We make garden machines and already sell a charging dock. Owners now want the lawn mown without a buried boundary wire, so we need a camera-guided robotic lawn mower to go with that dock.

1. Volume is 50,000 a year. Factory cost, without dock, is at most 330 euros.
2. It mows a lawn of 600 m² within a day, on slopes to 15 degrees.
3. It cuts at least 180 mm wide. Cutting height is set from a phone, from 30 to 70 mm.
4. It mows for two hours on a charge at a mean draw of 40 W, from 21.6 V nominal.
5. It is no larger than 680 x 450 x 370 mm and no heavier than 14 kg.
6. One person carries it by a grip, which takes twice the mower's weight.
7. The cutter stops within 2 s when someone presses a stop control, lifts the mower or tips it. Fingers and toes are guarded to EN 50636-2-107.
8. It notices contact from ahead or from either side at a push below 50 N.
9. It lives outdoors in sun and rain, is hosed down (IP56), and works at 35 °C.
10. It docks nose first. Two sprung pins, 44 mm apart and 122 mm above the ground, deliver 25.6 V at 3 A. They stand 30 mm proud of everything on the dock above 70 mm. The mower may arrive 10 mm off to either side.
11. The owner changes blades and battery with hand tools, without opening the electronics.

We mould, press, weld, machine, paint and assemble in house. Regular suppliers provide castings, forgings, extrusions, rubber, springs, fasteners, bearings, motors, cells and circuit boards.

## Design

**What the lawn asks**

At 0.5 m/s and a useful swath of 0.18 m, the mower covers 0.5 x 0.18 x 3600 = 324 m² an hour. So 600 m² takes 1.9 hours plus turns, or two charges with a margin.

The slope sizes the drive. At the 14 kg limit, 15 degrees and a rolling drag of 0.1, the wheels must push 137 x (0.26 + 0.10) = 49 N. The grip sizes the shell. My mower comes to 12.8 kg, so twice its weight is 251 N.

**Two driven wheels, two that follow**

Driving all four wheels would climb best. But two more motors and gearboxes weigh 1.5 kg, and two more large wheels about as much again, which breaks the 14 kg limit. I drive the rear pair and steer by their difference in speed. Two casters carry the nose.

The tyres are 212 mm across, so each wheel needs 49 x 0.106 / 2 = 2.6 N m. A 42 mm brushless motor with a 76:1 planetary gearbox gives 3.5 N m rated and 8 N m peak, at 45 rpm or 0.5 m/s. A worm gear would hold the slope without current, but its friction would drain the battery on every run. I choose the planetary and hold the mower electrically.

Each wheel runs on two 6001 bearings, 14 mm between centres, and overhangs the outer one by 21.5 mm. With about 60% of the weight at the rear, a wheel carries 38 N and the outer bearing 38 x 35.5 / 14 = 96 N, far below its static rating of about 2,400 N.

**One dry box inside a loose shell**

Sealing the styled shell would mean a long seam on curved skins. Instead, a tub and lid hold all the power electronics, and the shell needn't be watertight. The flat lid gasket is squeezed from 2.4 to 1.5 mm by 16 screws.

A die-cast aluminium tub would be stiffer. It would also need milled seal faces and a large die, and a metal lid would screen the antenna. The cost aim decides for PA6-GF30 with 4 mm walls. Only the bearing seats are bored after moulding.

**Moving the cutter, not the mower**

Two discs side by side would cut wider, but with guards of 227 mm each they exceed the 450 mm width. One 180 mm disc with three swinging blades sweeps 203 mm. The blades fold back from a stone, which a rigid bar can't do.

Raising the whole chassis would lift most of 126 N and move the cameras. I lift only the motor with its cup, disc and guard, which weigh under 1.6 kg (16 N). The motor stands in a cup that slides on two 8 mm rods, and a rubber bellows closes the gap to the tub.

A Tr8 x 2 screw moves the cup from 25 to 75 mm of cut. For 100 N it needs 100 x 0.002 / (2π x 0.3) = 0.11 N m. The 3 W, 290 rpm gearmotor gives 0.10 N m, which the 18:44 gears raise to 0.24. The thread locks itself, so height needs no brake.

The blade motor gives 0.2 N m at 2,800 rpm. I estimate the disc's inertia at 0.0006 kg m², so braking at rated torque takes 0.0006 x 293 / 0.2 = 0.9 s.

**Keeping hands and feet out**

A fixed skirt low enough for a 25 mm cut would drag on the lawn, and a higher one would leave the blades open. The disc guard therefore rides with the disc and ends 6 mm below the blades at every height. It is closed at the sides. Ahead and behind it is a comb with slots of at most 8 mm. Fixed side guards reach down to 44 mm above the ground for the high cuts.

The stop button carries two magnets with a sensor each, and its circuit works without the computer. Each caster spindle can drop 15 mm. Both casters 6 mm down, or a tilt of 35 degrees, stop the disc.

**Touching things gently**

The bumper slides back 15 mm on four bushes. Its windows end in 45 degree vees, so a side push also moves it back. Two springs of 2.6 N/mm start at 13 N together and end at 90 N. The sensor trips after 2 mm, at 2 x 2.6 x 4.5 = 23 N.

At full speed the mower carries 0.5 x 12.8 x 0.5² = 1.6 J. The springs take (13 + 90) / 2 x 0.015 = 0.8 J. Braked wheels must take the rest, and some of it will reach the stops.

When the mower backs up, a ribbed tail guard takes the knocks. It reaches down to 62 mm above the ground. If it ended at 116 mm, a stone between the wheels could strike the lowest 56 mm of the tub, right behind the battery.

**Eyes and nose**

The cameras sit 298 mm up under a canopy of the cover. On top of the 331 mm roof, their 40 mm case would pass the 370 mm limit. They stand on the lid, so the shell comes off without disturbing them.

The contacts lie above the bumper, which stands about 20 mm ahead of them; the dock's 30 mm pins reach past it. Each plate is 28 mm wide, which leaves 14 mm either side of a pin's centre. A centred pin meets the stainless head of the plate's own screw, which stands 3 mm proud.

**Materials that suit the moulds**

At 50,000 a year the large pieces are injection moulded. Sunlit skins are ASA, loaded pieces PA6-GF30, and guards that must bend PP-GF30. Most walls are 3 to 4 mm with 1 degree of draft, and faces where mould halves shut on each other mostly lean 4 degrees.

The rear tyres are EPDM cured onto their hubs. The heat sink, camera case and disc hub are die-cast. The small pins and blade screws are cold-headed, and the blades are stamped, hardened and ground. Motors, gearboxes, bearings, seals, guide rods, lead screw, cells, camera module and sealed plugs are bought.

**Power and leads**

Six 21700 cells hold 6 x 3.6 x 4.2 = 91 Wh, or 2.3 hours at 40 W. They lie low in the tail, which loads the driven wheels.

The blade motor's lead has a slack loop for the 50 mm of lift. Leads from the shell, the casters and the contacts end in three M12 plugs on the lid. Sensors read magnets through the plastic, so the bumper needs no cable.

**Building and opening it**

After the caster bearings, the heat sink with the vision board, the lift and the drive cartridges go into the tub, then the main board, battery, casters and lid. The three plugs are connected while the shell hangs above. Tail guard, bumper, wheels, side guards, disc guard and disc follow.

Blades come off from below with a 3 mm hex key. The battery leaves with its hatch after four screws, and its lead unplugs at the pack.

**Check against the brief**

- 600 m² in a day: met by calculation, 1.9 hours plus turns.
- Slope: torque met, 2.6 of 3.5 N m. Grip on wet grass is to be tested.
- Cut: met, 203 mm wide for 180 and 25 to 75 mm high for 30 to 70. Setting it from a phone isn't shown: the radio and the lift's motor are there, but the app has to be written and tried.
- Two hours at 40 W: met with new cells, 2.3 hours. A loss of 12% of capacity uses up the margin; after how many charges must be worked out from the cells' data.
- Size and mass: met, 602 x 394 x 331 mm within 680 x 450 x 370, and 12.8 kg within 14. The parts still missing must fit into the 1.2 kg left.
- Grip at 251 N: to be tested, through the cover, body and their screws.
- Stop within 2 s: to be tested for the button, a tip and a lift of the whole nose. Missed when only the tail or one front corner rises: at least one caster stays down, and the disc runs on until the mower tips far enough. The grip is at the tail, and from there this takes over 150 mm of lift at the axle. Each rear wheel needs a sensor that stops the disc when the wheel loses its load, and a mount that gives a little for it, as the present one is rigid. This also catches a front corner that rises alone, since the wheel behind it comes up too.
- Finger and toe guarding: to be tested. The underside stays open, as cutting requires.
- Contact below 50 N: met by calculation from straight ahead, 23 N. From the side or at a corner, friction in the windows adds to this; to be tested. Missed at the rear wheels and fenders, where a touch goes unnoticed, as the bumper ends just ahead of the wheels: it must reach round them, unless the buyer excludes them.
- IP56: to be tested. The widest gap between lid screws is 110 mm, over the drives.
- Sun: to be tested. The ASA skins suit it; the exposed PC, PA6 and PP pieces need UV-stabilised grades.
- 35 °C: to be tested. I estimate the blade driver at 95 °C in 45 °C air inside the tub.
- Docking: met for pin spacing (44 mm), height (122 mm), reach (30 mm past 20 mm of bumper) and offset (14 mm of plate for 10). Contact at 3 A is to be tested, on the plate, on its screw head and at the head's edge.
- Owner service: met for the blades. Missed for the battery: hand tools do, but its hatch opens the floor of the dry box that holds the electronics, and the owner must seat its gasket again. The pack needs a sealed chamber of its own in the tub; room for its wall beside the wheel motors has to be worked out.
- Cost: not costed. Parts and assembly, with the brakes and sensors to come, must be priced against the 330 euros before release. The moulded tub, limited boring and single cutter serve it.

Three weak spots remain. Holding on a slope needs battery power, and without it the mower may roll away. Each wheel motor needs a brake that a spring closes when the current fails, which makes the drives longer and dearer. The motors stand only 12 mm apart, so the wheels must move outward within the 450 mm, and the current that holds the brakes open must fit into the 40 W. The bumper starts 76 mm above the ground and misses lower objects. Behind, the battery hatch and its screws hang down to 51 mm, below the tail guard's edge. The guard must reach lower than they do, and the controller must steer round low objects by the cameras, which isn't shown yet. A child's hand or foot on the grass can lie under the bumper's edge. The sill below the lenses hides the grass for nearly 0.3 m ahead of the nose, and a hand can reach in there from the side. A child running at 2 m/s and the mower at 0.5 m/s close 2.5 x 0.9 = 2.3 m while the disc brakes. So the controller stops wheels and disc as soon as the cameras see a person within 3 m, and keeps them stopped until the person is seen to leave or the owner starts the mower again; this has to be tested, at dusk, in turns and with someone beside the nose too.

The model below has no rear wheel sensors, brakes, battery chamber, longer bumper or lower tail guard yet. Lift sensing, brakes, the bumper's reach, the cost and the test of the watch for hands and feet hold up its release, and the battery chamber, the brakes and the rear wheels' sensors must be settled before the tub's mould is ordered.

design.py (build123d, millimetres) builds the pieces and their assembly, and ends with product, the parts list, where each made piece names the folder of its shop programs. Its other words: bodies: what moves as one, the first standing still; joins: how the copies of a body hold; joints: a tree, each at 0 in the pose drawn; holds_by: the pair that keeps a setting, or hand, or load; lifted: off the floor for this move; stops: copies that meet at the end of a range; couples: gears, screws, belts and cables; rolls: how it runs on the floor; springs: their two ends; cables: drawn only; order: each copy with the way it comes from, and how far; show: about six seconds of the product at work; along: threaded on before the wire is fixed; yearly: how many are made in a year; spec: the ratings, loads, sizes and flows of such a product; drives: what moves each axis; tools: tool points with their payload; unit: two parts of one bought reducer or screw. Part 1 of 4:

FILE: design.py
"""Camera-guided robotic lawn mower with two driven rear wheels, two casters and a three-blade disc on a motorised lift.

The origin lies on the ground under the rear axle. The nose points to -x, and the left side to -y.
"""
import math
from bisect import bisect
from functools import cache
from itertools import accumulate

from build123d import *


SIDES = (-1, 1)
WALL, SHELL = 3, 3.5  # of most mouldings; of body, cover and bumper
DRAFT, PIN_DRAFT, SHUT_OFF = 1, 0.6, 4  # of walls; of pins; of faces where the mould's halves shut on each other
COVE, RIB_COVE = 1.5, 1  # inside corners: between walls; at thin walls, ribs and bosses
SQUEEZED, GASKET = 1.5, 2.4  # flat seals of closed-cell EPDM foam, fitted and free
TIGHT, BOND = 0.08, 0.1  # on the diameter: a press fit in plastic, and the gap for glue
BOARD = 1.6
GATE_ROOM = 0.8  # left free for what remains of a gate

# Thread-forming screws 2.9 and 4.2: pilot hole, clearance hole, boss
SMALL_PILOT, SMALL_CLEAR, SMALL_BOSS = 2.3, 3.3, 6.5
LARGE_PILOT, LARGE_CLEAR, LARGE_BOSS, SLIM_BOSS = 3.3, 4.6, 9.5, 8.5

# Outer skins, as level contours. A row: level, share of the roof's fall, front, nose length, nose fullness,
# rear, tail length, tail fullness, and the half widths at the four stations.
ROOF_Z, ROOF_KNEE, ROOF_BLEND, ROOF_SLOPE = 331, -160, 40, 5.3
BODY_STATIONS = (-150, -120, -30, 90)
BODY_ROWS = (
    (100, 0, -451, 144, 2.25, 126, 19, 3.2, 180, 180, 128, 140),
    (140, 0, -437, 134, 2.35, 123, 20, 3.2, 177, 177, 126, 139),
    (165, 0, -421, 122, 2.55, 121, 21, 3.2, 171, 171, 124, 138),
    (185, 0, -400, 109, 2.65, 118, 23, 3.2, 162, 160, 123, 136),
    (200, 0, -378, 98, 2.7, 114, 30, 2.9, 147, 143, 122, 127),
    (222, 0, -338, 85, 2.8, 109, 42, 2.5, 129, 126, 120, 115),
    (240, 0, -300, 70, 2.9, 105, 48, 2.4, 116, 113, 112, 103),
    (253, 0.1, -270, 60, 3, 102, 46, 2.4, 107, 103, 97, 88),
    (272, 0.35, -235, 50, 3, 98, 42, 2.5, 95, 90, 81, 71),
    (295, 0.7, -205, 40, 3, 92, 38, 2.6, 80, 77, 69, 56),
    (315, 0.95, -185, 30, 3, 84, 32, 2.8, 68, 66, 59, 45),
    (327, 1, -170, 22, 3, 74, 22, 3, 56, 55, 50, 37),
    (331, 1, -158, 14, 3, 64, 12, 3, 45, 45, 41, 30),
)
COVER_STATIONS = (-260, -180, -20, 110)
COVER_ROWS = (
    (185, 0, -396, 106, 2.7, 142, 40, 3, 161, 164, 152, 120),
    (222, 0, -354, 84, 2.9, 140, 38, 3, 135, 139, 132, 105),
    (266, 0.4, -303, 56, 3.2, 137, 36, 3, 104, 111, 106, 88),
    (292, 0.85, -276, 38, 3.4, 136, 34, 3, 86, 96, 90, 76),
    (305, 1, -267, 27, 3.7, 135, 32, 3, 77, 88, 82, 70),
    (311, 1, -264, 21, 3.9, 134, 31, 3, 67, 79, 79, 68),  # the head rises from a shoulder, whose crease runs out toward the deck
    (324, 1, -263, 19, 4, 130, 28, 3, 66, 70, 69, 63),
    (329, 1, -258, 18, 4, 124, 24, 3, 62, 63, 62, 58),
    (330.6, 1, -240, 18, 3.6, 112, 20, 3, 49, 49, 48, 46),
    (331, 1, -195, 18, 3, 92, 16, 3, 33, 33, 33, 33),
    (331, 1, -115, 16, 3, 60, 14, 3, 16, 16, 16, 16),
)
BUMPER_STATIONS = (-300, -250, -200, -150)
BUMPER_LOW, BUMPER_TOP, BUMPER_END = 76, 109, -117
BUMPER_ROWS = (
    (68, 0, -468, 159, 2.3, BUMPER_END + 1, 15, 4, 197, 197, 197, 197),
    (92, 0, -466, 158, 2.3, BUMPER_END, 15, 4, 195, 195, 195, 195),
    (103, 0, -462, 154, 2.3, BUMPER_END - 2, 15, 4, 191, 191, 191, 191),
    (108, 0, -455, 148, 2.3, BUMPER_END - 6, 15, 4, 185, 185, 185, 185),
    (BUMPER_TOP, 0, -448, 142, 2.3, BUMPER_END - 12, 15, 4, 178, 178, 178, 178),
)

# Rear wheels. Their pieces are drawn along the axle, with z measured from the mower's middle.
WHEEL_R = AXLE_Z = 106
WHEEL_IN, WHEEL_OUT = 133, 178
TREAD_MID = (WHEEL_IN + WHEEL_OUT) / 2
RIM_BORE, RIM_R, TREAD_R, LUGS = 88, 92, 99.5, 24
CAP_TABS, CAP_CROWN, CAP_PHASE = 6, 3, 9
HUB_FACE, HUB_THICK, DOG_R, DOG_D, DOG_HOLE = 154, 4, 15, 6, 6.4  # the holes to ISO 273

# Body, cover and fittings
SKIRT_Z, LEDGE_Z, HUMP_FRONT = 110, 194, -135
ARCH_R, FENDER_R, FENDER_HALF, FENDER_TOE, FENDER_EDGE, FENDER_BLEND, WELL_Y = 118, 135, 172, 4.3, 5, 6, 128
BODY_REAR_EDGE = ((35, 154), (70, 160), (95, 171), (114, 183), (260, 175))  # y, z
COVER_EDGE = ((-116, LEDGE_Z, 7), (-111, 287, 43), (200, 283))  # x, z, radius
FLANK_HALF, FLANK_LEAN = 183, 2
FLANK = Plane(Pos(0, -FLANK_HALF, SKIRT_Z) * Rot(90 - FLANK_LEAN, 0, 0))
FLANK_OUTLINE = ((-238, -5), (-105, -5), (-90, 59), (-214, 59, 14))
NOSE = Plane((-451, 0, SKIRT_Z), x_dir=(0, -1, 0), z_dir=(-1, 0, 0.35))
CONTACT_Y, CONTACT_Z, CONTACT_SIZE, CONTACT_SUNK, CONTACT_HOLE = 22, 13, (28, 16, 1), 0.5, 6.1
DECK = Plane((ROOF_KNEE, 0, ROOF_Z), x_dir=Vector(1, 0, 0).rotate(Axis.Y, ROOF_SLOPE), z_dir=Vector(0, 0, 1).rotate(Axis.Y, ROOF_SLOPE))
DECK_HALF, DECK_TAIL_HALF, DECK_LOW, SLOT_REAR, SEAM = 47.8, 64, 245, 113, 0.4
DECK_EARS = [(x, s * 57, z) for x, z in ((-106, 311), (-14, 302.5)) for s in SIDES]
EAR_HALF = 11
COVER_FRONT_SCREWS = [(x, s * y) for x, y in ((-325, 112), (-150, 130)) for s in SIDES]
COVER_REAR_SCREWS, COVER_SEAT_Z = [(15, s * 58) for s in SIDES], 297
BODY_FRONT_SCREWS = [(x, s * y) for x, y in ((-285, 120), (-175, 134)) for s in SIDES]  # a driver passes outside the side guards
BODY_REAR_SCREWS = [(90, s * 117) for s in SIDES]
TAIL_SCREWS = [(62, s * 117) for s in SIDES]
TAIL_X, TAIL_HALF, TAIL_LOW, TAIL_TOP, TAIL_RIBS, TAIL_RIB_PITCH, TAIL_RIB_X = 114, 129, 62, 158, 7, 27, 127
TAIL_END = 55

# On the deck, measured along its slope
STRIP_AT, STRIP_SIZE, FILM = 90, (110, 54, 7), 0.25
LAMP_SPOTS = [(53 + 9 * k, 0) for k in range(6)]
LAMP_SIZE = (3.6, 19, 1.5)
KEY_SPOTS, KEY_WINDOW = [(u, s * 12) for u in (112, 129) for s in SIDES], 14
KEY_BOARD_SCREWS, KEY_BOARD_TOP = [(u, s * 21) for u in (42, 139) for s in SIDES], -10.1
KEY_BOARD_SIZE, KEY_BOARD_AT, KEY_WALL_LOW = (106, 51, 3), (90.5, 0), -17  # a wall round the board holds its potting
STOP_AT, STOP_SIZE, STOP_PROUD, STOP_TRAVEL = 174, (36, 72, 14), 4.5, 4
WELL_FLOOR, WELL_WALL, STOP_POST_Y, STOP_CHAMFER = -12, 2.5, 27, 0.6
WELL_DRAINS = [(STOP_AT + 13, s * 26) for s in SIDES]
STOP_MAGNETS = [(s * 8.5, 0) for s in SIDES]  # two channels, each with a sensor of its own
STOP_MAGNET_Z = WELL_FLOOR + STOP_TRAVEL + 0.3  # they stay just off the floor
RAIN_AT, RAIN_SIZE, RAIN_THICK, ELECTRODE_Y = 207, (21, 56, 4), 2, 15
RAIN_DISH = (11, 0.4)  # round each electrode: across, deep

# Camera head
CAMERA = Plane((-249, 0, 298), x_dir=(0, -1, 0), z_dir=(-1, 0, 0))
CASE_SIZE, CASE_DEPTH, CASE_WALL = (108, 40, 6), 26, 2.5
LENS_SPOTS = [(x, 0) for x in (-32, 0, 32)]
MODULE_SCREWS, MODULE_Z, MODULE_TAP = [(s * 16, 0) for s in SIDES], -14.4, (6, 8)  # thread and hole
BEZEL_SCREWS = [(a * 46, b * 10) for a in SIDES for b in SIDES]
FOOT_Y, FOOT_BACK, FOOT_TAP, CAMERA_CABLE_D = 30, 17, 11, 9
WINDOW_HALF, WINDOW_FRONT, WINDOW_TOP = 50, -301, 318
GLASS_SIZE, GLASS_THICK, TAPE_THICK, TAPE_HOLE = (90, 28, 4), 2, 0.8, 19

# Sealed chassis
TUB_WALL = 4
TUB_FRONT, TUB_REAR, TUB_HALF, FLANGE_WIDTH, OUTER_WALL_Y = -378, 96, 92, 14, 103
RIM_Z, HIGH_FLOOR, LOW_FLOOR, STEP_X = 172, 122, 60, -56
EAR_Z = RIM_Z - TUB_WALL
FLOOR_TOP = HIGH_FLOOR + TUB_WALL
PLINTH_Z = FLOOR_TOP + SQUEEZED
LID_SCREWS = [(x, s * y) for x, y in ((-386.5, 25), (-315, 100.5), (-250, 100.5), (-190, 100.5), (-120, 100.5), (-55, 100.5), (55, 100.5), (104.5, 40)) for s in SIDES]
LID_FRONT_Z, LID_TOP_Z, LID_REAR_Z = 200, 250, 208
TURRET_Z = CAMERA.origin.Z - CASE_SIZE[1] / 2 - SQUEEZED
FOOT_X = CAMERA.origin.X + FOOT_BACK
LID_SOCKETS = {"Charge": (-326, -22, LID_FRONT_Z, -90), "Caster": (-326, 22, LID_FRONT_Z, 90), "Deck": (-30, 0, LID_REAR_Z, 0)}  # place, and the way its plug points
SOCKET_D, SOCKET_FLAT, SOCKET_BACK, SOCKET_RING, PLUG_TAIL = 12, 5.4, 9, (13, 1.5), (26, 23.5)  # M12 to IEC 61076-2-101; the tail's reach and height
SPEAKER_AT, SPEAKER_D, VENT_AT, ANTENNA_AT = (45, 0), 36, (45, 49), (-175, -48)
SINK_X, SINK_OPENING, SINK_FINS, SINK_FIN_PITCH, SINK_FIN_HEIGHT = -320, (50, 76, 4), 9, 8, 40
SINK_FIN_LENGTH, SINK_FIN_AT = 43, 2  # they leave room for the bumper
SINK_SCREWS = [(a * 18, b * 48) for a in SIDES for b in SIDES]
VISION_SCREWS, VISION_Z, SINK_TAP = [(a * 26, b * 36) for a in SIDES for b in SIDES], 9, (5.5, 7)  # thread and hole
PAD_GAP, PAD_THICK = 1.2, 1.5
MAIN_SCREWS, MAIN_Z = [(x, s * 73) for x in (-85, 32) for s in SIDES], 158
MAIN_OUTLINE, MAIN_SLOT = (-92, 39, 80, 4), (16, 48, 6)
HALL_SIZE, HALL_HOLES, HALL_BOARD = (42, 15, 3), [(s * 17, 0) for s in SIDES], (22, 11, 1.5)
HALL_FLOOR, HALL_EAR, HALL_LEDGE, HALL_TOP = 1.2, 2, 2.8, 7

# Wheel drives
MOTOR_D, MOTOR_END, GEARBOX_END, GEARBOX_FACE, WHEEL_RATIO = 42, 6, 46, 96, 76
GEARBOX_BOLT_R, GEARBOX_PLATE = 25, 4
SEAT_FACE, SEAT_BORE, SPIGOT_D, FLANGE_SIZE, FLANGE_THICK, FLANGE_BOLT = 104, 62, 61.4, 78, 4, 31
SEAT_ROOT = TUB_HALF - 3
RING_BORE, RING_ROOM, RING_LEAD, RING_LEAD_ANGLE = SPIGOT_D + 3.2, 3, 1.8, 20  # the O-ring's seat and its lead-in, to ISO 3601-2
RING_MOUTH, RING_Z = RING_BORE + 2 * RING_LEAD * math.tan(math.radians(RING_LEAD_ANGLE)), SEAT_FACE - RING_LEAD
AXLE_BEARING = (28, 8)  # 6001: outside, width
AXLE_BEARINGS, AXLE_SEAL, NOSE_END, CROSS_PIN = (116, 130), 140.5, 148, 102
OUTER_SEAT = AXLE_BEARINGS[1] - 0.5  # a spacer sets the outer bearing, so its seat is deeper than it needs
AXLE_GROOVE = AXLE_BEARINGS[1] + AXLE_BEARING[1] + 0.2
SHAFT_START, SHAFT_END, SHAFT_COLLAR, WASHER_FACE, JOURNAL_D, JOURNAL_END, SHAFT_FLATS = 99, 177, 16, 149, 10, 163, 8.2
SLEEVE_D, SLEEVE_END = 18, 164

# Casters
CASTER_X, CASTER_Y, CASTER_R, TRAIL, CASTER_DROP = -350, 116, 40, 22, 15
CASTER_BEARING = (22, 6)  # 6900: outside, width
CASTER_BEARINGS, SOCKET_END, FORK_TOP, FORK_ARCH, FORK_HALF, FORK_BORE = (106, 140), 104, 97, 85, 22, 7.9
SPINDLE_FOOT, SPINDLE_COLLAR, SPINDLE_TOP = 87, 103, 165
CASTER_LINER = (CASTER_BEARINGS[1] + CASTER_BEARING[1] - CASTER_BEARINGS[0]) / 2  # the two meet, and guide the spindle from end to end
SPINDLE_GROOVE = CASTER_BEARINGS[1] + CASTER_BEARING[1] + CASTER_DROP
AXLE_PIN_D, AXLE_PIN_GRIP = 5.9, 45

# Bumper mounting
BUMP_TRAVEL, BUMP_FLOAT, BUMP_MAGNET_X, BUMP_SENSOR_X = 15, 4, -363, -365  # it gives way backward, and to either side
BUMP_SPRING_X, BUMP_SPRING_Y, BUMP_SPRING_Z, BUMP_SPRING_LENGTH = -392, 34, BUMPER_TOP + 6.3, 40
BUMPER_FRONT_GUIDES = [(-358, s * 60) for s in SIDES]
BUMPER_REAR_GUIDES = [(-230, s * 143) for s in SIDES]
BUMPER_PLAY = (0.2, 0.6)  # round the front bushes, which stop it, and round the rear ones
GUIDE_Z, BUSH_D, BUSH_FLANGE, BUSH_LENGTH = BUMPER_TOP + 0.3, 8, 24, SHELL + 0.3

# Cutting unit. What rides on the lift is drawn with z = 0 at the blades.
DISC_X, CUT_HEIGHT, CUT_LOW, CUT_HIGH = -175, 50, 25, 75
DISC_R, DISC_UNDER, DISC_SEAT, PIVOT_R, BLADES = 90, 1.2, 8, 76, 3
BLADE_LENGTH, BLADE_WIDTH, BLADE_THICK, BLADE_HEEL, BLADE_HOLE, BLADE_BEVEL = 35, 18, 0.6, 10, 6.3, 18
HUB_BOLT_R, HUB_TOP = 15, 25
CUP_Z, CUP_R, CUP_EAR, CUP_TOP, NUT_Z, MOTOR_BOLT_R, BLADE_MOTOR_TOP = 30, 36, 115, 150, 130, 19, 95
GUARD_R, GUARD_LOW, WELL_D = 113, -6, 110
COMB_SLOTS, COMB_PITCH, COMB_GAP, COMB_ROOT = 19, 7, 8, 104  # ahead and behind; the pitch is an angle
COMB_FIN_R, COMB_FIN_THICK = 116.5, 2.8  # a fin backs each tooth
FACE_RINGS, FACE_CORD, FACE_GROOVE = (22, 47), 1.5, (2.1, 1.15)  # O-rings under the motor, inside and outside its screws
SIDE_GUARD_R, SIDE_GUARD_TOP, SIDE_GUARD_LOW, SIDE_GUARD_SCREWS = 121, 114, 44, [(s * 40, 81) for s in SIDES]
SWATH_HALF, SWATH_TOP = 104, 100  # the side guards leave this room to the standing grass
SKIRT_END = 56  # their skirts end bluntly
SIDE_GUARD_BACK = Plane((0, 73, SIDE_GUARD_TOP), z_dir=Vector(0, 1, 0).rotate(Axis.X, -SHUT_OFF))
RODS, ROD_D = [(0, s * 52) for s in SIDES], 8
GUIDE_BUSH, BUSH_SEAT_D, ROD_FLOAT = 6, 10, 0.7  # seats 10 H7 for bushes to ISO 3547; the right rod floats toward the left one, so that the two never bind
BUSH_SEATS = (CUP_EAR + 0.5, CUP_TOP - 0.5 - GUIDE_BUSH)
SCREW_AT, LEAD, HOME_X, HOME_TOP = (52, 0), 2, -50, 149
NUT_SCREWS = [(SCREW_AT[0], s * 8) for s in SIDES]
GEAR_MODULE, GEAR_TEETH, PINION_TEETH, GEAR_Z, GEAR_WIDTH = 1, 44, 18, 232.5, 8
GEAR_TOP, SMALL_E_CLIP = GEAR_Z + GEAR_WIDTH, (3.2, 0.65)  # groove to DIN 6799
PINION_AT = (SCREW_AT[0], GEAR_MODULE * (GEAR_TEETH + PINION_TEETH) / 2)
LIFT_MOTOR_SCREWS = [(PINION_AT[0] + s * 8.5, PINION_AT[1]) for s in SIDES]
TOWER_SCREWS = [(a * 70, b * 67) for a in SIDES for b in SIDES]
BASE_BOLT_R, BASE_BOLTS = 66, 8  # close round the bellows' collar
BASE_TOP, TOWER_UNDER = PLINTH_Z + WALL, 226
ROD_LENGTH, SCREW_FLOAT = 104, 0.4
ROD_SOCKET = BASE_TOP + ROD_LENGTH + 0.5
SCREW_BEARINGS = (BASE_TOP + 2, TOWER_UNDER - 5)
SCREW_SEAT, SEAT_LEAD, SCREW_JOURNAL = 13.02, 0.5, 5.98  # the lower 686 bearing slides into the base, and the screw into the upper one

# Battery. Its pieces are drawn with z = 0 on the hatch.
BATTERY_X, BATTERY_OPENING = 53, (56, 92, 6)
CELL_D, CELL_LENGTH, CELL_PITCH = 21.4, 70, 23  # 21700, with its sleeve
CELL_SPOTS = [(a * CELL_PITCH / 2, b * a * CELL_PITCH) for a in SIDES for b in (1, 0, -1)]  # in the order of the series
HATCH_SCREWS = [(a * 22, b * 56) for a in SIDES for b in SIDES]
CASE_SCREWS, CASE_EAR_Z, CASE_HEIGHT = [(0, s * 42) for s in SIDES], 8, 88
HOLDER_FLOOR, HOLDER_TOP, LINK_THICK = 2, 4.4, 0.2
PACK_TOP = CELL_LENGTH + 2 * HOLDER_FLOOR
BMS_SCREWS, BMS_Z = [(0, s * CELL_PITCH / 2) for s in SIDES], PACK_TOP + 3
THERMISTOR_Z, THERMISTOR_LENGTH = 34, 16
TAB_Y, TAB_SLOT = -27, (9, 1)
TAB_SLOTS = [(s * CELL_PITCH / 2, TAB_Y + (TAB_SLOT[1] - LINK_THICK) / 2) for s in SIDES]  # minus, plus; each tab lies on the outer side of its slot

# Where the leads plug in: on the main board, the vision board, the key board, a Hall board and the battery board
MAIN_SOCKETS = {"battery": (28, -25), "left wheel": (0, -58), "right wheel": (0, 58), "blade": (-78, -22), "lift": (-72, 24), "home": (-84, 50),
                "vision": (-68, 73), "casters": (-50, 73), "charge": (-68, -73), "bumper": (-45, -73), "deck": (-32, 26), "speaker": (28, 24)}
VISION_SOCKETS = {"main": (44, 26), "camera": (48, 0), "antenna": (44, -28)}
KEY_SOCKET, KEY_STOP_PADS, KEY_RAIN_PADS = (118, 0), [(138, s * 11) for s in SIDES], [(138, s * 1.8) for s in SIDES]
SENSOR_LEAD, RAIN_LEAD, DECK_LEAD = 2.5, 2, 5
HALL_SOCKET, PACK_SOCKET, THERMISTOR_PADS = (7, 0), (0, 0), (5, 19.5)
CELL_TAPS = ((-18.5, -4), (-11.5, 19.5), (0, 19.5), (11.5, 19.5), (18.5, -4))  # between the cells, from minus to plus


def ring(radius, count, start=0):
    """Places evenly spaced on a circle."""
    return [(radius * math.cos(a), radius * math.sin(a)) for a in (math.radians(start + 360 * k / count) for k in range(count))]


def shifted(spots, x, y=0):
    return [(u + x, v + y) for u, v in spots]


FLANGE_SCREWS = [(a * FLANGE_BOLT, b * FLANGE_BOLT) for a in SIDES for b in SIDES]
GEARBOX_SCREWS = ring(GEARBOX_BOLT_R, 4, 45)
MOTOR_SCREWS, GUARD_SCREWS, HUB_SCREWS = ring(MOTOR_BOLT_R, 3), ring(MOTOR_BOLT_R, 3, 60), ring(HUB_BOLT_R, 3, 60)
BASE_SCREWS = ring(BASE_BOLT_R, BASE_BOLTS, 180 / BASE_BOLTS)
AXLES = [Pos(0, 0, AXLE_Z) * Rot(0, 0, turn) * Rot(90, 0, 0) for turn in (0, 180)]  # left, right
CASTERS = [Pos(CASTER_X, s * CASTER_Y, 0) for s in SIDES]
STOP_SENSOR_SCREWS = [(STOP_AT + u, x) for u, _ in STOP_MAGNETS for x, _ in HALL_HOLES]
BUMP_SENSOR = Pos(BUMP_SENSOR_X, 0, PLINTH_Z) * Rot(0, 0, 90)


# ---------------------------------------------------------------- sketches and features

def outline(*corners):
    """A closed sketch through corners (u, v), or (u, v, radius) where they are rounded."""
    anticlockwise = sum(a[0] * b[1] - a[1] * b[0] for a, b in zip(corners, corners[1:] + corners[:1])) > 0
    face = Face(Wire.make_polygon([corner[:2] for corner in corners[::1 if anticlockwise else -1]]))
    for u, v, *radius in corners:
        if radius:
            face = face.fillet_2d(radius[0], [face.vertices().sort_by_distance((u, v, 0))[0]])
    return face


def mirrored(*corners):
    """The outline whose half at v > 0 is given."""
    return outline(*corners, *[(u, -v, *radius) for u, v, *radius in corners[::-1]])


def oblong(length, width, radius, grow=0, at=(0, 0)):
    a, b = length / 2 + grow, width / 2 + grow
    return outline(*[(at[0] + u, at[1] + v, max(radius + grow, 0.3)) for u, v in ((-a, -b), (a, -b), (a, b), (-a, b))])


def prism(sketch, root, tip, draft=0):
    """The sketch extruded from the height root to the height tip, narrowing by the draft."""
    rise = Vector(0, 0, abs(tip - root))
    solid = Solid.extrude_taper(sketch, rise, draft) if draft else Solid.extrude(sketch, rise)
    return Pos(0, 0, root) * (solid if tip > root else solid.mirror(Plane.XY))


def across(sketch, half=300):
    """A side view (x, z) extruded across the mower."""
    return Plane.XZ * prism(sketch, -half, half)


def section(*corners):
    """A half section (radius, z), to be revolved about z."""
    return Plane.XZ * outline(*corners)


def bosses(spots, root, tip, diameter, draft=DRAFT, mode=Mode.ADD):
    """Round features that have this diameter at their tip and widen toward their root."""
    wide = diameter / 2 + abs(tip - root) * math.tan(math.radians(draft))
    plane = Plane((0, 0, root), x_dir=(1, 0, 0), z_dir=(0, 0, tip - root))
    shape = Solid.make_cone(wide, diameter / 2, abs(tip - root), plane) if draft else Solid.make_cylinder(wide, abs(tip - root), plane)
    add([Pos(spot[0], spot[1]) * shape for spot in spots], mode=mode)


def holes(spots, mouth, floor, diameter, draft=0):
    """Holes that have this diameter at their floor."""
    bosses(spots, mouth, floor, diameter, draft, Mode.SUBTRACT)


def pilots(spots, mouth, floor, diameter, mode=Mode.SUBTRACT):
    """Drafted holes for thread-forming screws, which have this diameter 5 under their mouth."""
    bosses(spots, mouth, floor, diameter - 2 * (abs(floor - mouth) - 5) * math.tan(math.radians(PIN_DRAFT)), PIN_DRAFT, mode)


def sleeves(spots, root, tip, diameter, pilot):
    """Screw bosses that are cored all the way to the wall on which they stand."""
    with BuildPart() as shape:
        bosses(spots, root, tip, diameter, PIN_DRAFT)
        pilots(spots, tip, root, pilot)
    return shape.part


def rib(start, end, root, tip, thick=2):
    """A drafted rib between two places."""
    run = Vector(*end) - Vector(*start)
    blade = prism(Face.make_rect(run.length, thick), root, tip, 0.5)
    return Pos(Vector(*start) + run / 2) * Rot(0, 0, math.degrees(math.atan2(run.Y, run.X))) * blade


def level(edges, z):
    """Those of the edges that lie flat at this height."""
    return [edge for edge in edges if all(abs(edge.position_at(t).Z - z) < 0.001 for t in (0, 0.3, 0.6, 1))]


def bearing_seat(diameter, mouth, floor, cast):
    """Its corners (radius, z) from the mouth in. It is moulded with stock and draft, and bored to size."""
    radius, inward = (diameter - TIGHT) / 2, math.copysign(1, floor - mouth)
    return [(radius, mouth), (radius - 0.25, mouth + 0.6 * inward), (radius - 0.35, floor)] if cast else [(radius, mouth), (radius, floor)]


def flatted(diameter, flat, both=False):
    """A round section with a flat, or two, at this distance from its middle."""
    with BuildSketch() as shape:
        Circle(diameter / 2)
        with Locations((0 if both else flat - diameter, 0)):
            Rectangle(2 * (flat if both else diameter), 2 * diameter, mode=Mode.INTERSECT)
    return shape.sketch.face()


def involute(teeth, backlash=0.3):
    """The outline of a 20 degree spur gear, with a tooth on +x."""
    pitch = GEAR_MODULE * teeth / 2
    base, root, tip = pitch * math.cos(math.radians(20)), pitch - 1.25 * GEAR_MODULE, pitch + GEAR_MODULE
    unroll = lambda r: math.tan(a := math.acos(min(base / r, 1))) - a
    half = lambda r: (math.pi * GEAR_MODULE - backlash) / (4 * pitch) + unroll(pitch) - unroll(r)
    point = lambda r, a: Vector(r * math.cos(a), r * math.sin(a))
    radii = [root + (tip - root) * k / 5 for k in range(6)]
    step, edges = 2 * math.pi / teeth, []
    for a in (k * step for k in range(teeth)):
        edges += [Edge.make_spline([point(r, a - half(r)) for r in radii]),
                  Edge.make_line(point(tip, a - half(tip)), point(tip, a + half(tip))),
                  Edge.make_spline([point(r, a + half(r)) for r in radii[::-1]]),
                  Edge.make_line(point(root, a + half(root)), point(root, a + step - half(root)))]
    return Face(Wire(edges))


# ---------------------------------------------------------------- sculpted skins

def roof_fall(x):
    """The cover's roof is level over the head, and blends into the slope of the deck."""
    run = x - ROOF_KNEE
    return math.tan(math.radians(ROOF_SLOPE)) * (max(run, 0) if abs(run) > ROOF_BLEND else (run + ROOF_BLEND) ** 2 / (4 * ROOF_BLEND))


def deck_fall(x):
    return math.tan(math.radians(ROOF_SLOPE)) * (x - ROOF_KNEE)


def quadrant(length, width, fullness, count):
    """Evenly spaced points on a quarter of a superellipse, as shares of its length and width."""
    fine = [(abs(math.cos(t)) ** (2 / fullness), math.sin(t) ** (2 / fullness)) for t in (k * math.pi / 400 for k in range(201))]
    run = [0, *accumulate(math.hypot((b[0] - a[0]) * length, (b[1] - a[1]) * width) for a, b in zip(fine, fine[1:]))]
    spots = [(bisect(run, s := run[-1] * k / count) - 1, s) for k in range(count)]
    return [tuple(u + (v - u) * (s - run[i]) / (run[i + 1] - run[i]) for u, v in zip(fine[i], fine[i + 1])) for i, s in spots] + [(0, 1)]


def contour(row, stations, fall):
    """The points of one row, all round the mower."""
    level, share, front, nose, nose_fullness, rear, tail, tail_fullness, *widths = row

    def width(x):
        k = min(max(bisect(stations, x) - 1, 0), len(stations) - 2)
        t = min(max((x - stations[k]) / (stations[k + 1] - stations[k]), 0), 1)
        return widths[k] + (widths[k + 1] - widths[k]) * t * t * (3 - 2 * t)

    half = [(front + nose * (1 - a), b) for a, b in quadrant(nose, widths[0], nose_fullness, 9)]
    half += [(front + nose + (rear - tail - front - nose) * k / 14, 1) for k in range(1, 14)]
    half += [(rear - tail * (1 - a), b) for a, b in quadrant(tail, widths[-1], tail_fullness, 8)[::-1]]
    left = [Vector(x, -part * width(x), level - share * fall(x)) for x, part in half]
    return left + [Vector(p.X, -p.Y, p.Z) for p in left[-2:0:-1]]


@cache
def contours(rows, stations, fall, count):
    """Contours at even steps, on curves that pass through the rows and never overshoot them."""
    given = [contour(row, stations, fall) for row in rows]
    steps = [sum((q - p).length for p, q in zip(a, b)) / len(a) for a, b in zip(given, given[1:])]
    rates = [[(v - u) / h for u, v in zip(a, b)] for a, b, h in zip(rows, rows[1:], steps)]
    slopes = [rates[0], *([2 * p * q / (p + q) if p * q > 0 else 0 for p, q in zip(a, b)] for a, b in zip(rates, rates[1:])), rates[-1]]
    run, out = [0, *accumulate(steps)], []
    for s in (run[-1] * i / (count - 1) for i in range(count)):
        k = min(bisect(run, s) - 1, len(steps) - 1)
        t, h = (s - run[k]) / steps[k], steps[k]
        out.append(contour([(1 + 2 * t) * (1 - t) ** 2 * a + t * (1 - t) ** 2 * h * p + t * t * (3 - 2 * t) * b + t * t * (t - 1) * h * q
                            for a, b, p, q in zip(rows[k], rows[k + 1], slopes[k], slopes[k + 1])], stations, fall))
    return out


@cache
def skin(rows, stations, fall, count, depth=0):
    """The solid lofted through the rows, or the one that lies this deep under its surface."""
    loops = contours(rows, stations, fall, count)
    size, last = len(loops[0]), count - 1
    steps = [sum((loop[(i + 1) % size] - loop[i]).length for loop in loops) for i in range(size)]
    knots = [0, *(s / sum(steps) for s in accumulate(steps))]
    wires = []
    for k, loop in enumerate(loops):
        points = []
        for i, p in enumerate(loop):
            tangent = (loop[(i + 1) % size] - p).normalized() + (p - loop[i - 1]).normalized()
            out = tangent.cross(loops[min(k + 1, last)][i] - loops[max(k - 1, 0)][i]).normalized()
            if k == 0:
                out = Vector(out.X, out.Y, 0) / (out.X ** 2 + out.Y ** 2)
            points.append(p - (Vector(0, 0, 1) if k == last else out) * depth)
        wires.append(Wire([Edge.make_spline(points, periodic=True, parameters=knots)]))
    return Solid.make_loft(wires)


def body_skin(depth=0):
    return skin(BODY_ROWS, BODY_STATIONS, deck_fall, 34, depth)


def cover_skin(depth=0):
    return skin(COVER_ROWS, COVER_STATIONS, roof_fall, 40, depth)


def bumper_skin(depth=0):
    return skin(BUMPER_ROWS, BUMPER_STATIONS, deck_fall, 25, depth)


# ---------------------------------------------------------------- body, cover, deck and bumper
# Each of these shells is its outer form less the hollow under it and its openings.

def well_wall(side, front=-100):
    return rib((front, side * WELL_Y), (92, side * WELL_Y), AXLE_Z + FENDER_R, RIM_Z + 4, 3)


def fender(depth):
    """The left fender: a drum about the axle whose outer face closes in toward the tail."""
    face = Plane((0, -FENDER_HALF + depth, RIM_Z), z_dir=Vector(0, -1, 0.03).rotate(Axis.Z, FENDER_TOE))
    with BuildPart() as drum:
        add(AXLES[0] * Rot(0, 0, -90) * Solid.make_cone(FENDER_R + 1 - depth, FENDER_R - 3 - depth, 110, Plane.XY.offset(92)))
        split(bisect_by=face, keep=Keep.BOTTOM)
        fillet(drum.faces().sort_by(Axis.Y)[0].edges(), FENDER_EDGE - depth)
        split(bisect_by=FLANK.offset(-depth - 0.5), keep=Keep.BOTTOM)
        add(prism(outline((58, -88), (140, -127), (140, -88)), -40, 260), mode=Mode.SUBTRACT)
        if depth:  # inside, the wall of the wheel well is rounded into it
            add(well_wall(-1, -FENDER_R), mode=Mode.SUBTRACT)
            fillet([edge for edge in drum.edges(Select.NEW) if edge.center().Z > RIM_Z + 10], COVE)
    return drum.part.solid()


def flank_pad(depth):
    """The raised flat ahead of the left wheel."""
    with BuildPart() as pad:
        add(prism(outline(*FLANK_OUTLINE), -depth, -24))
        if depth:
            fillet(level(pad.edges(), -depth), COVE)
    return FLANK * Pos(depth, -depth) * pad.part


def nose_pad(depth):
    """The flat that carries the charging contacts."""
    corners = [(s * (41 - depth), 26 - depth, 7 - depth) for s in SIDES]
    return NOSE * prism(outline((44 - depth, -5), (-44 + depth, -5), *corners), -depth, -30)


def body_form(depth):
    """The skin with fenders and pads. Ahead of the hump it ends in the ledge on which the cover stands."""
    drum, pad = fender(depth), flank_pad(depth)
    ledge, wall = LEDGE_Z - depth, HUMP_FRONT + depth
    with BuildPart() as form:
        add(body_skin(depth))
        add([drum, drum.mirror(Plane.XZ)])
        if not depth:  # outside, the fenders blend into the hump
            fillet([edge for edge in form.edges(Select.NEW) if edge.center().Z > SKIRT_Z], FENDER_BLEND)
        add([pad, pad.mirror(Plane.XZ), nose_pad(depth)])
        add(across(outline((-500, ledge), (wall, ledge), (wall + 12, ledge + 200), (-500, ledge + 200))), mode=Mode.SUBTRACT)
        if depth:
            fillet(level(form.edges().filter_by(GeomType.BSPLINE), ledge), 2 * COVE)
    return form.part


@cache
def body_outside():
    with BuildPart() as outside:
        add(body_form(0))
        bosses(COVER_REAR_SCREWS, COVER_SEAT_Z - 25, COVER_SEAT_Z, 14)
    return outside.part


@cache
def body_hollow():
    rear_edge = outline(*BODY_REAR_EDGE, (260, -50), (-260, -50), *[(-y, z) for y, z in BODY_REAR_EDGE[::-1]])
    with BuildPart() as under:
        add(prism(Face.make_rect(1200, 600), -60, SKIRT_Z))
        add(AXLES[0] * Solid.make_cylinder(ARCH_R, 600, Plane.XY.offset(-300)))
        add(Plane.YZ * prism(rear_edge, 60, 300))
    with BuildPart() as hollow:
        add(body_form(SHELL))
        add(under.part)
        holes(COVER_REAR_SCREWS, COVER_SEAT_Z + 15, COVER_SEAT_Z - SHELL, 20.5, SHUT_OFF)
        bosses(COVER_REAR_SCREWS, COVER_SEAT_Z - 50, COVER_SEAT_Z - SHELL, 9.2)
        add([well_wall(s) for s in SIDES], mode=Mode.SUBTRACT)
        add(sleeves(BODY_FRONT_SCREWS, LEDGE_Z, RIM_Z, LARGE_BOSS, LARGE_PILOT), mode=Mode.SUBTRACT)
        add(sleeves(BODY_REAR_SCREWS, 220, RIM_Z, SLIM_BOSS, LARGE_PILOT), mode=Mode.SUBTRACT)
    return hollow.part


def deck_region(grow):
    """The tongue of the hump that is the deck. It widens under the handle."""
    half, tail, low = DECK_HALF + grow, DECK_TAIL_HALF + grow, DECK_LOW - grow
    with BuildPart() as region:
        add(Plane.YZ * prism(outline((-tail, 400), (-tail, low, 20 + grow), (tail, low, 20 + grow), (tail, 400)), -200, 200))
        add(prism(mirrored((HUMP_FRONT - 20, half), (34 - grow, half), (58 - grow, tail + 8), (190, tail + 8)), ROOF_Z + 2, 200, PIN_DRAFT), mode=Mode.INTERSECT)
    return region.part


def body_openings():
    """The lid rises through the ledge, and the deck fills the crown of the hump. Two shallow beds keep the contacts from turning."""
    crown, bed = COVER_SEAT_Z - 1, Pos(0, CONTACT_SIZE[1] / 2 - 0.1) * Face.make_rect(CONTACT_SIZE[0] + 0.2, 2 * CONTACT_SIZE[1])
    with BuildPart() as screw_holes:
        bosses(COVER_FRONT_SCREWS, LEDGE_Z + 1, LEDGE_Z - SHELL - 1, LARGE_CLEAR, 0)
        bosses(COVER_REAR_SCREWS, COVER_SEAT_Z + 1, COVER_SEAT_Z - SHELL - 1, LARGE_CLEAR, 0)
        bosses(COVER_REAR_SCREWS, COVER_SEAT_Z + 12, COVER_SEAT_Z, 16)
    return [prism(mirrored((TUB_FRONT - 4, TUB_HALF + 12, 53), (HUMP_FRONT + 17, TUB_HALF + 12)), ROOF_Z + 9, LEDGE_Z - 8, DRAFT),
            across(outline((HUMP_FRONT - 5, crown), (0, crown), (6, 400), (HUMP_FRONT - 5, 400))), deck_region(SEAM), screw_holes.part,
            *[NOSE * Pos(s * CONTACT_Y, CONTACT_Z) * prism(bed, -CONTACT_SUNK, 1) for s in SIDES]]


def contact_holes():
    return [NOSE * Pos(s * CONTACT_Y, CONTACT_Z, -SHELL - 1) * Solid.make_cylinder(CONTACT_HOLE / 2, SHELL + 2) for s in SIDES]


def make_body():
    with BuildPart() as body:
        add(body_outside())
        add(body_hollow(), mode=Mode.SUBTRACT)
        for opening in body_openings():
            add(opening, mode=Mode.SUBTRACT)
        add(contact_holes(), mode=Mode.SUBTRACT)
    return body.part


def cover_slot():
    """The opening between the rails, which ends at the handle."""
    half = DECK_HALF + SEAM + 0.4
    return prism(mirrored((HUMP_FRONT - 0.8, half, 12), (SLOT_REAR, half, 16)), ROOF_Z + 5, 270, DRAFT)


@cache
def cover_hollow():
    half = DECK_HALF + SHELL + 0.6
    lip_edge = outline((10, 325), (24, 309), (55, 299), (88, 284), (200, 283), (200, 400), (10, 400))
    with BuildPart() as under_lip:
        add(cover_skin(SHELL))
        add(across(lip_edge), mode=Mode.SUBTRACT)
    with BuildPart() as hollow:
        add(cover_skin(SHELL))
        add(prism(mirrored((-40, half), (SLOT_REAR + SHELL, half, 19)), ROOF_Z, 270, 0.5), mode=Mode.SUBTRACT)
        fillet([edge for edge in hollow.edges(Select.NEW) if edge.center().X > 0], RIB_COVE)
        add(under_lip.part)
        add(across(outline((-500, LEDGE_Z), *COVER_EDGE, (200, 100), (-500, 100))))
        add(sleeves(COVER_FRONT_SCREWS, 250, LEDGE_Z, SLIM_BOSS, LARGE_PILOT), mode=Mode.SUBTRACT)
        add(sleeves(COVER_REAR_SCREWS, ROOF_Z, COVER_SEAT_Z, SLIM_BOSS, LARGE_PILOT), mode=Mode.SUBTRACT)
        add([sleeves([(x, y)], ROOF_Z, z, SMALL_BOSS, SMALL_PILOT) for x, y, z in DECK_EARS], mode=Mode.SUBTRACT)
    return hollow.part


def cover_window():
    """The camera looks out under the canopy."""
    with BuildPart() as window:
        add(prism(mirrored((WINDOW_FRONT - 2, WINDOW_HALF + 2, 4), (CAMERA.origin.X + 6, WINDOW_HALF + 2)), 240, WINDOW_TOP, 1.5))
    return window.part


def make_top_cover():
    with BuildPart() as cover:
        add(cover_skin())
        add(cover_hollow(), mode=Mode.SUBTRACT)
        add([cover_slot(), cover_window()], mode=Mode.SUBTRACT)
    return cover.part


def on_deck(shape):
    """A shape of the mower's frame, in the frame of the deck."""
    return shape.transform_shape(DECK.forward_transform)


def key_board_room():
    with BuildPart() as room:
        add(prism(oblong(*KEY_BOARD_SIZE, 0.3, KEY_BOARD_AT), KEY_WALL_LOW, -WALL, 0.5))
        fillet(level(room.edges(), -WALL), RIB_COVE)
    return room.part


def under_deck(size, grow, at, low, draft):
    """An oblong block that hangs from the deck, rounded at its root."""
    root = 0.1 - WALL
    with BuildPart() as block:
        add(prism(oblong(*size, grow + 2 * COVE, at), -2, root))
        add(prism(oblong(*size, grow, at), -2, low, draft))
        fillet(level(block.edges(Select.NEW), root), COVE)
    return block.part


def deck_stock():
    """All that lies over the deck's underside, with its ears, bosses, the wall round the key board and the well of the stop button."""
    well_under = WELL_FLOOR - WELL_WALL
    with BuildPart() as tongue:
        add(deck_region(0))
        add(prism(mirrored((HUMP_FRONT, DECK_HALF + 0.05, 11.5), (0, DECK_HALF + 0.05), (0, 100), (170, 100)), 210, 360), mode=Mode.INTERSECT)
        add(body_skin(WALL), mode=Mode.SUBTRACT)
        for x, y, z in DECK_EARS:
            top, frame = ROOF_Z - deck_fall(x) + 2, Pos(x, 0, 0) * Rot(0, 0, 180 * (y < 0))
            ear = outline((DECK_HALF - 3.2, top), (DECK_HALF - 2.8, z - WALL), (abs(y) + 5, z - WALL), (abs(y) + 5.1, z), (DECK_HALF + 0.25, z), (DECK_HALF, top))
            add(frame * (Plane.YZ * prism(ear, -20, 20) & across(outline(*[(s * (EAR_HALF + 3), top) for s in SIDES], *[(-s * EAR_HALF, z - WALL - 1) for s in SIDES]))))
    with BuildPart() as stock:
        add(on_deck(tongue.part))
        add(under_deck(STOP_SIZE, 0.5 + WELL_WALL, (STOP_AT, 0), well_under, DRAFT))
        pilots(STOP_SENSOR_SCREWS, well_under, well_under + 8.7, SMALL_PILOT)
        add(under_deck(KEY_BOARD_SIZE, 2.3, KEY_BOARD_AT, KEY_WALL_LOW, 0.5))
        add(key_board_room(), mode=Mode.SUBTRACT)
        bosses(KEY_BOARD_SCREWS, -2, KEY_BOARD_TOP, SMALL_BOSS)
        pilots(KEY_BOARD_SCREWS, KEY_BOARD_TOP, KEY_BOARD_TOP + 8.5, SMALL_PILOT)
    return stock.part


def deck_recesses():
    """What is sunk into the deck from above."""
    well_under = WELL_FLOOR - WELL_WALL
    with BuildPart() as recesses:
        add(prism(oblong(*STOP_SIZE, 0.6, (STOP_AT, 0)), 1, WELL_FLOOR, DRAFT))
        fillet(level(recesses.edges(), WELL_FLOOR), RIB_COVE)
        holes(STOP_SENSOR_SCREWS, WELL_FLOOR, well_under + 10.5, SMALL_BOSS, DRAFT)
        bosses([(STOP_AT, s * STOP_POST_Y) for s in SIDES], WELL_FLOOR, well_under, 7, 0)
        bosses(WELL_DRAINS, WELL_FLOOR, well_under, 4, 0)
        add([prism(oblong(*STRIP_SIZE, 0.2, (STRIP_AT, 0)), 1, -FILM), prism(oblong(*RAIN_SIZE, 0.2, (RAIN_AT, 0)), 1, -FILM)])
        add([prism(oblong(3, 6, 0.8, at=(RAIN_AT + s * (RAIN_SIZE[0] - 3) / 2, 0)), 0, -FILM - GATE_ROOM) for s in SIDES])  # for the pad's gate, either way round
        add([prism(oblong(*LAMP_SIZE, 0.2, spot), 0, -WALL - 1) for spot in LAMP_SPOTS])
        bosses(KEY_SPOTS, 0, -WALL - 1, KEY_WINDOW, 0)
        bosses([(RAIN_AT, s * ELECTRODE_Y) for s in SIDES], 0, -WALL - 1, 3.2, 0)
        for seat in (DECK.to_local_coords(Vector(*ear)) for ear in DECK_EARS):
            bosses([(seat.X, seat.Y)], seat.Z + 1, seat.Z - WALL - 1, 3.8, 0)
    return recesses.part


def make_deck():
    """Drawn on its own slope, with z = 0 in its flat top."""
    with BuildPart() as deck:
        add(deck_stock())
        add(on_deck(body_skin()), mode=Mode.INTERSECT)
        add(deck_recesses(), mode=Mode.SUBTRACT)
    return deck.part


def key_strip_sketch():
    with BuildSketch() as strip:
        RectangleRounded(*STRIP_SIZE)
        with Locations(*shifted(LAMP_SPOTS, -STRIP_AT)):
            SlotOverall(LAMP_SIZE[1] + 0.6, LAMP_SIZE[0] + 0.4, rotation=90, mode=Mode.SUBTRACT)
    return strip.sketch


def make_key_strip():
    with BuildPart() as strip:
        extrude(key_strip_sketch(), FILM)
    return strip.part


def make_light_guide():
    """Six bars carry the light of the lamps up through the deck."""
    middle = (LAMP_SPOTS[0][0] + LAMP_SPOTS[-1][0]) / 2
    with BuildPart() as guide:
        add(prism(oblong(54, 26, 3, at=(middle - STRIP_AT, 0)), 0, -2, DRAFT))
        add([prism(oblong(*LAMP_SIZE, at=spot), 0, WALL, DRAFT) for spot in shifted(LAMP_SPOTS, -STRIP_AT)])
    return guide.part


def make_stop_button():
    skirt, under, posts = WELL_FLOOR + STOP_TRAVEL, STOP_PROUD - 2.2, [(0, s * STOP_POST_Y) for s in SIDES]
    with BuildPart() as button:
        add(prism(oblong(*STOP_SIZE), skirt, STOP_PROUD, DRAFT))
        fillet(button.faces().sort_by(Axis.Z)[-1].edges(), 3)
        chamfer(level(button.edges(), skirt), STOP_CHAMFER)
        add(prism(oblong(*STOP_SIZE, -2.2), skirt, under, DRAFT), mode=Mode.SUBTRACT)
        add(sleeves(posts, under, WELL_FLOOR - WELL_WALL, 6.2, SMALL_PILOT))
        bosses(STOP_MAGNETS, under, STOP_MAGNET_Z, 8.6)
        holes(STOP_MAGNETS, STOP_MAGNET_Z, under, 5, DRAFT)
        holes(STOP_MAGNETS, STOP_MAGNET_Z, STOP_MAGNET_Z + 3, 6 + BOND)
    return button.part


def make_rain_pad():
    electrodes = [(0, s * ELECTRODE_Y) for s in SIDES]
    with BuildPart() as pad:
        add(prism(oblong(*RAIN_SIZE), 0, RAIN_THICK, 3))
        fillet(pad.faces().sort_by(Axis.Z)[-1].edges(), 0.6)
        holes(electrodes, RAIN_THICK, 0, 3.2)
        holes(electrodes, RAIN_THICK, RAIN_THICK - 0.8, 6.3)
        holes(electrodes, RAIN_THICK, RAIN_THICK - RAIN_DISH[1], RAIN_DISH[0], 45)
    return pad.part


ELECTRODE_HEAD, ELECTRODE_LENGTH, ELECTRODE_SLOT = (6, 1.2), 10, (0.6, 1)


def make_rain_electrode():
    """The slot in its tip holds it while the nut is tightened."""
    radius, height = ELECTRODE_HEAD[0] / 2, ELECTRODE_HEAD[1]
    with BuildPart() as electrode:
        revolve(section((0, height), (radius, height, 0.4), (radius, 0), (1.5, 0), (1.5, 0.3 - ELECTRODE_LENGTH), (1.2, -ELECTRODE_LENGTH), (0, -ELECTRODE_LENGTH)))
        with Locations((0, 0, -ELECTRODE_LENGTH)):
            Box(4, ELECTRODE_SLOT[0], 2 * ELECTRODE_SLOT[1], mode=Mode.SUBTRACT)
    return electrode.part


SIDE_PLATE_CORNERS, SIDE_PLATE_THICK = ((-234, 1.5, 1), (-121, 1.5, 1), (-118, 31, 70), (-105, 57, 1.5), (-213, 57, 12)), 1


def make_side_plate():
    with BuildPart() as plate:
        extrude(outline(*SIDE_PLATE_CORNERS), SIDE_PLATE_THICK)
    return plate.part


def make_charging_contact():
    with BuildPart() as contact:
        with BuildSketch():
            RectangleRounded(*CONTACT_SIZE[:2], 3)
            Circle(4.2 / 2, mode=Mode.SUBTRACT)
        extrude(amount=CONTACT_SIZE[2])
    return contact.part


def spring_seat(cheeks):
    """The plan of a wall for the end of a bumper spring, with two cheeks that point to +x."""
    return mirrored((-WALL, 9), (cheeks, 9), (cheeks, 6.4), (0, 6.4))


def bumper_outside():
    """A rail round the nose, with two seats for its springs and a post for its magnet."""
    with BuildPart() as outside:
        add(bumper_skin())
        add([Pos(BUMP_SPRING_X, s * BUMP_SPRING_Y) * prism(spring_seat(12), BUMPER_TOP, HIGH_FLOOR - 1.5, 0.5) for s in SIDES])
        bosses([(BUMP_MAGNET_X, 0)], BUMPER_TOP, HIGH_FLOOR - 1.5, 14)
        holes([(BUMP_MAGNET_X, 0)], HIGH_FLOOR, BUMPER_TOP, 8.5, PIN_DRAFT)
        holes([(BUMP_MAGNET_X, 0)], HIGH_FLOOR, HIGH_FLOOR - 6.5, 10 + BOND)
    return outside.part


def bumper_hollow():
    with BuildPart() as hollow:
        add(bumper_skin(SHELL))
        add(prism(Face.make_rect(1200, 600), 0, BUMPER_LOW))
    return hollow.part


def bumper_window(play):
    """A vee at each end centres the bush, and between them it floats. A push from the side cams the bumper back as a push from ahead does."""
    vee, end = -BUMPER_PLAY[0], BUMPER_PLAY[0] - BUMP_TRAVEL
    with BuildSketch() as window:
        add(outline((vee, 0), (vee - BUMP_FLOAT, BUMP_FLOAT), (end + BUMP_FLOAT, BUMP_FLOAT), (end, 0), (end + BUMP_FLOAT, -BUMP_FLOAT), (vee - BUMP_FLOAT, -BUMP_FLOAT)))
        offset(amount=BUSH_D / 2 + play)
    return window.sketch.face()

def bumper_openings():
    """They leave a tongue and two arms that slide under the tub, and room for the tyres at full stroke."""
    arm_x, arm_y = BUMPER_REAR_GUIDES[1][0] - BUMP_TRAVEL / 2, BUMPER_REAR_GUIDES[1][1] - 14
    middle = mirrored((-355, 42, 4), (-347, 48, 4), (-347, 75, 6), (-400, 86, 12), (-382, 140, 30), (-330, 158, 60), (arm_x - 30, 158, 10), (arm_x - 19, arm_y, 8),
                      (arm_x + 19, arm_y, 8), (arm_x + 30, 158, 10), (-146, 158, 5), (-132, 181, 5), (-100, 181))
    with BuildPart() as openings:
        add(prism(middle, BUMPER_TOP + 1, BUMPER_LOW - 1, DRAFT))
        for guides, play in zip((BUMPER_FRONT_GUIDES, BUMPER_REAR_GUIDES), BUMPER_PLAY):
            add([Pos(*spot) * prism(bumper_window(play), BUMPER_TOP + 1, BUMPER_TOP - SHELL - 1) for spot in guides])
    return openings.part


def make_bumper():
    with BuildPart() as bumper:
        add(bumper_outside())
        add(bumper_hollow(), mode=Mode.SUBTRACT)
        add(bumper_openings(), mode=Mode.SUBTRACT)
    return bumper.part


def make_bumper_bush():
    """z = 0 is the face that bears on the tub."""
    with BuildPart() as bush:
        revolve(section((LARGE_CLEAR / 2, 0), (BUSH_D / 2 - 0.3, 0), (BUSH_D / 2, -0.3), (BUSH_D / 2, -BUSH_LENGTH), (BUSH_FLANGE / 2, -BUSH_LENGTH),
                        (BUSH_FLANGE / 2 - 0.1, -BUSH_LENGTH - 2), (LARGE_CLEAR / 2 + 0.1, -BUSH_LENGTH - 2)))
    return bush.part


def tail_form(depth):
    return prism(mirrored((30, TAIL_HALF - depth), (TAIL_X - depth, TAIL_HALF - depth, 14 - depth)), TAIL_LOW, TAIL_TOP - depth, DRAFT)


def tail_hollow():
    with BuildPart() as hollow:
        add(tail_form(WALL))
        fillet(level(hollow.edges(), TAIL_TOP - WALL), COVE)
        bosses(BODY_REAR_SCREWS, TAIL_TOP - WALL - 1, EAR_Z - WALL, 9.2)
    return hollow.part


def tail_front():
    """All that lies ahead of the guard's leaning ends."""
    low, lean = TAIL_LOW - 1, math.tan(math.radians(SHUT_OFF))
    return across(outline((0, low), (TAIL_END - (RIM_Z - low) * lean, low), (TAIL_END, RIM_Z), (0, RIM_Z)))


def make_tail_guard():
    """The ribbed wall under the tail takes knocks for the tub when the mower backs up."""
    fin = outline((TAIL_X - 2, TAIL_LOW), (TAIL_RIB_X, TAIL_LOW), (TAIL_RIB_X - 1, 138, 3), (TAIL_X + 4, 151, 2), (TAIL_X - 2, 151))
    with BuildPart() as rib_blank:
        add(prism(oblong(40, 3.2, 1, at=(TAIL_RIB_X - 18, 0)), TAIL_LOW, TAIL_TOP, 0.5))
        add(across(fin), mode=Mode.INTERSECT)
    with BuildPart() as guard:
        add(tail_form(0))
        bosses(BODY_REAR_SCREWS, TAIL_TOP, EAR_Z, 14)
        fillet([edge for edge in level(guard.edges(), TAIL_TOP) if edge.is_closed], RIB_COVE)
        add([Pos(0, (k - TAIL_RIBS // 2) * TAIL_RIB_PITCH) * rib_blank.part for k in range(TAIL_RIBS)])
        fillet([edge for edge in guard.edges(Select.NEW) if edge.length > 20 and edge.center().Z > TAIL_LOW + 1], RIB_COVE)
        add(tail_hollow(), mode=Mode.SUBTRACT)
        add([tail_front(), prism(mirrored((0, 107), (TAIL_X - WALL - 2, 107, 6)), RIM_Z, TAIL_LOW - 1, DRAFT)], mode=Mode.SUBTRACT)
        holes(BODY_REAR_SCREWS + TAIL_SCREWS, RIM_Z, TAIL_TOP - WALL - 1, LARGE_CLEAR)
    return guard.part


# ---------------------------------------------------------------- camera head

def make_camera_case(cast=False):
    """z points forward from its rim. As cast, the foot has stock and the small holes are missing."""
    foot, back = -CASE_SIZE[1] / 2, CASE_WALL - CASE_DEPTH
    with BuildPart() as case:
        add(prism(oblong(*CASE_SIZE), 0, -CASE_DEPTH, 1.5))
        add(prism(oblong(80, 5, 2, at=(0, foot + 1.5)), 0, -CASE_DEPTH, 1.5))
        add(prism(oblong(*CASE_SIZE, -CASE_WALL), 0, back, 2), mode=Mode.SUBTRACT)
        add([Pos(s * FOOT_Y, foot + 6) * prism(oblong(8, 10, 2.5), back, 5 - FOOT_BACK, 2) for s in SIDES])
        bosses(MODULE_SCREWS, back, MODULE_Z, 6.5, 2)
        holes(BEZEL_SCREWS, -CASE_DEPTH, back, SMALL_CLEAR, 3)
        if not cast:
            add(prism(Pos(0, foot - 2) * Face.make_rect(120, 4), 1, -CASE_DEPTH - 1), mode=Mode.SUBTRACT)
            holes(MODULE_SCREWS, MODULE_Z, MODULE_Z - MODULE_TAP[0], 3)
            holes(MODULE_SCREWS, MODULE_Z, MODULE_Z - MODULE_TAP[1], 2.5)
            for x, diameter in ((-FOOT_Y, 3), (0, CAMERA_CABLE_D), (FOOT_Y, 3)):
                add(Solid.make_cylinder(diameter / 2, FOOT_TAP if x else 5, Plane((x, foot, -FOOT_BACK), z_dir=(0, 1, 0))), mode=Mode.SUBTRACT)
    return case.part


BEZEL_FACE, SILL_SLOPE = SQUEEZED + 2.5, 14


def bezel_sill(under=False):
    """The side view (z, y) of the sill and its cheeks, or of all that lies under the sill."""
    foot, reach = -CASE_SIZE[1] / 2, CAMERA.origin.X - WINDOW_FRONT - 2
    low = foot - (reach - BEZEL_FACE) * math.tan(math.radians(SILL_SLOPE))
    if under:
        return outline((BEZEL_FACE, foot), (reach, low), (reach, -100), (BEZEL_FACE, -100))
    return outline((BEZEL_FACE, foot), (reach, low), (reach, low + 2.5), (14, 6), (9, 19), (BEZEL_FACE, 19))


def side_view(sketch, half=60):
    """A sketch (z, y) extruded across the camera."""
    return Plane((0, 0, 0), x_dir=(0, 0, 1), z_dir=(-1, 0, 0)) * prism(sketch, -half, half)


def make_camera_bezel():
    foot = -CASE_SIZE[1] / 2
    with BuildPart() as scoop:
        add(prism(Face.make_rect(2 * WINDOW_HALF - 1, 100), BEZEL_FACE, 60, 0.5))
        add(side_view(bezel_sill()), mode=Mode.INTERSECT)
    with BuildPart() as throat:
        add(prism(Face.make_rect(2 * WINDOW_HALF - 6, 100), 60, BEZEL_FACE, 0.5))
        add(Pos(0, 2.5) * side_view(outline((0, foot + 1), (60, foot - 56 * math.tan(math.radians(SILL_SLOPE))), (60, 40), (0, 40))), mode=Mode.INTERSECT)
        fillet([edge for edge in throat.edges() if edge.center().Y < 30 and edge.center().Z < 50], RIB_COVE)
    with BuildPart() as bezel:
        add(scoop.part)
        add(throat.part, mode=Mode.SUBTRACT)
        add(prism(oblong(*CASE_SIZE), BEZEL_FACE, SQUEEZED, DRAFT))
        bosses(BEZEL_SCREWS, SQUEEZED, CASE_WALL - CASE_DEPTH, 6, PIN_DRAFT)
        fillet([edge for edge in level(bezel.edges(), SQUEEZED) if edge.is_closed], RIB_COVE)
        pilots(BEZEL_SCREWS, CASE_WALL - CASE_DEPTH, -3, SMALL_PILOT)
        holes(LENS_SPOTS, BEZEL_FACE, SQUEEZED, 16)
    return bezel.part


def bezel_gasket_sketch():
    with BuildSketch() as gasket:
        add(oblong(*CASE_SIZE, 0.3))
        add(oblong(*CASE_SIZE, -3), mode=Mode.SUBTRACT)
    return gasket.sketch


def foot_gasket_sketch():
    with BuildSketch() as gasket:
        RectangleRounded(78, 17, 3)
        Circle(CAMERA_CABLE_D / 2 - 1, mode=Mode.SUBTRACT)
        with Locations(*[(s * FOOT_Y, 0) for s in SIDES]):
            Circle(4, mode=Mode.SUBTRACT)
    return gasket.sketch


def window_tape_sketch():
    with BuildSketch() as tape:
        RectangleRounded(*GLASS_SIZE)
        with Locations(*LENS_SPOTS):
            Circle(TAPE_HOLE / 2, mode=Mode.SUBTRACT)
    return tape.sketch


def make_window_tape():
    """Closed-cell foam, adhesive on both faces. It holds and seals the glass, and lets the bezel grow under it."""
    with BuildPart() as tape:
        extrude(window_tape_sketch(), TAPE_THICK)
    return tape.part


def flat_seal(sketch):
    with BuildPart() as seal:
        extrude(sketch, GASKET)
    return seal.part


def make_bezel_gasket():
    return flat_seal(bezel_gasket_sketch())


def make_foot_gasket():
    return flat_seal(foot_gasket_sketch())
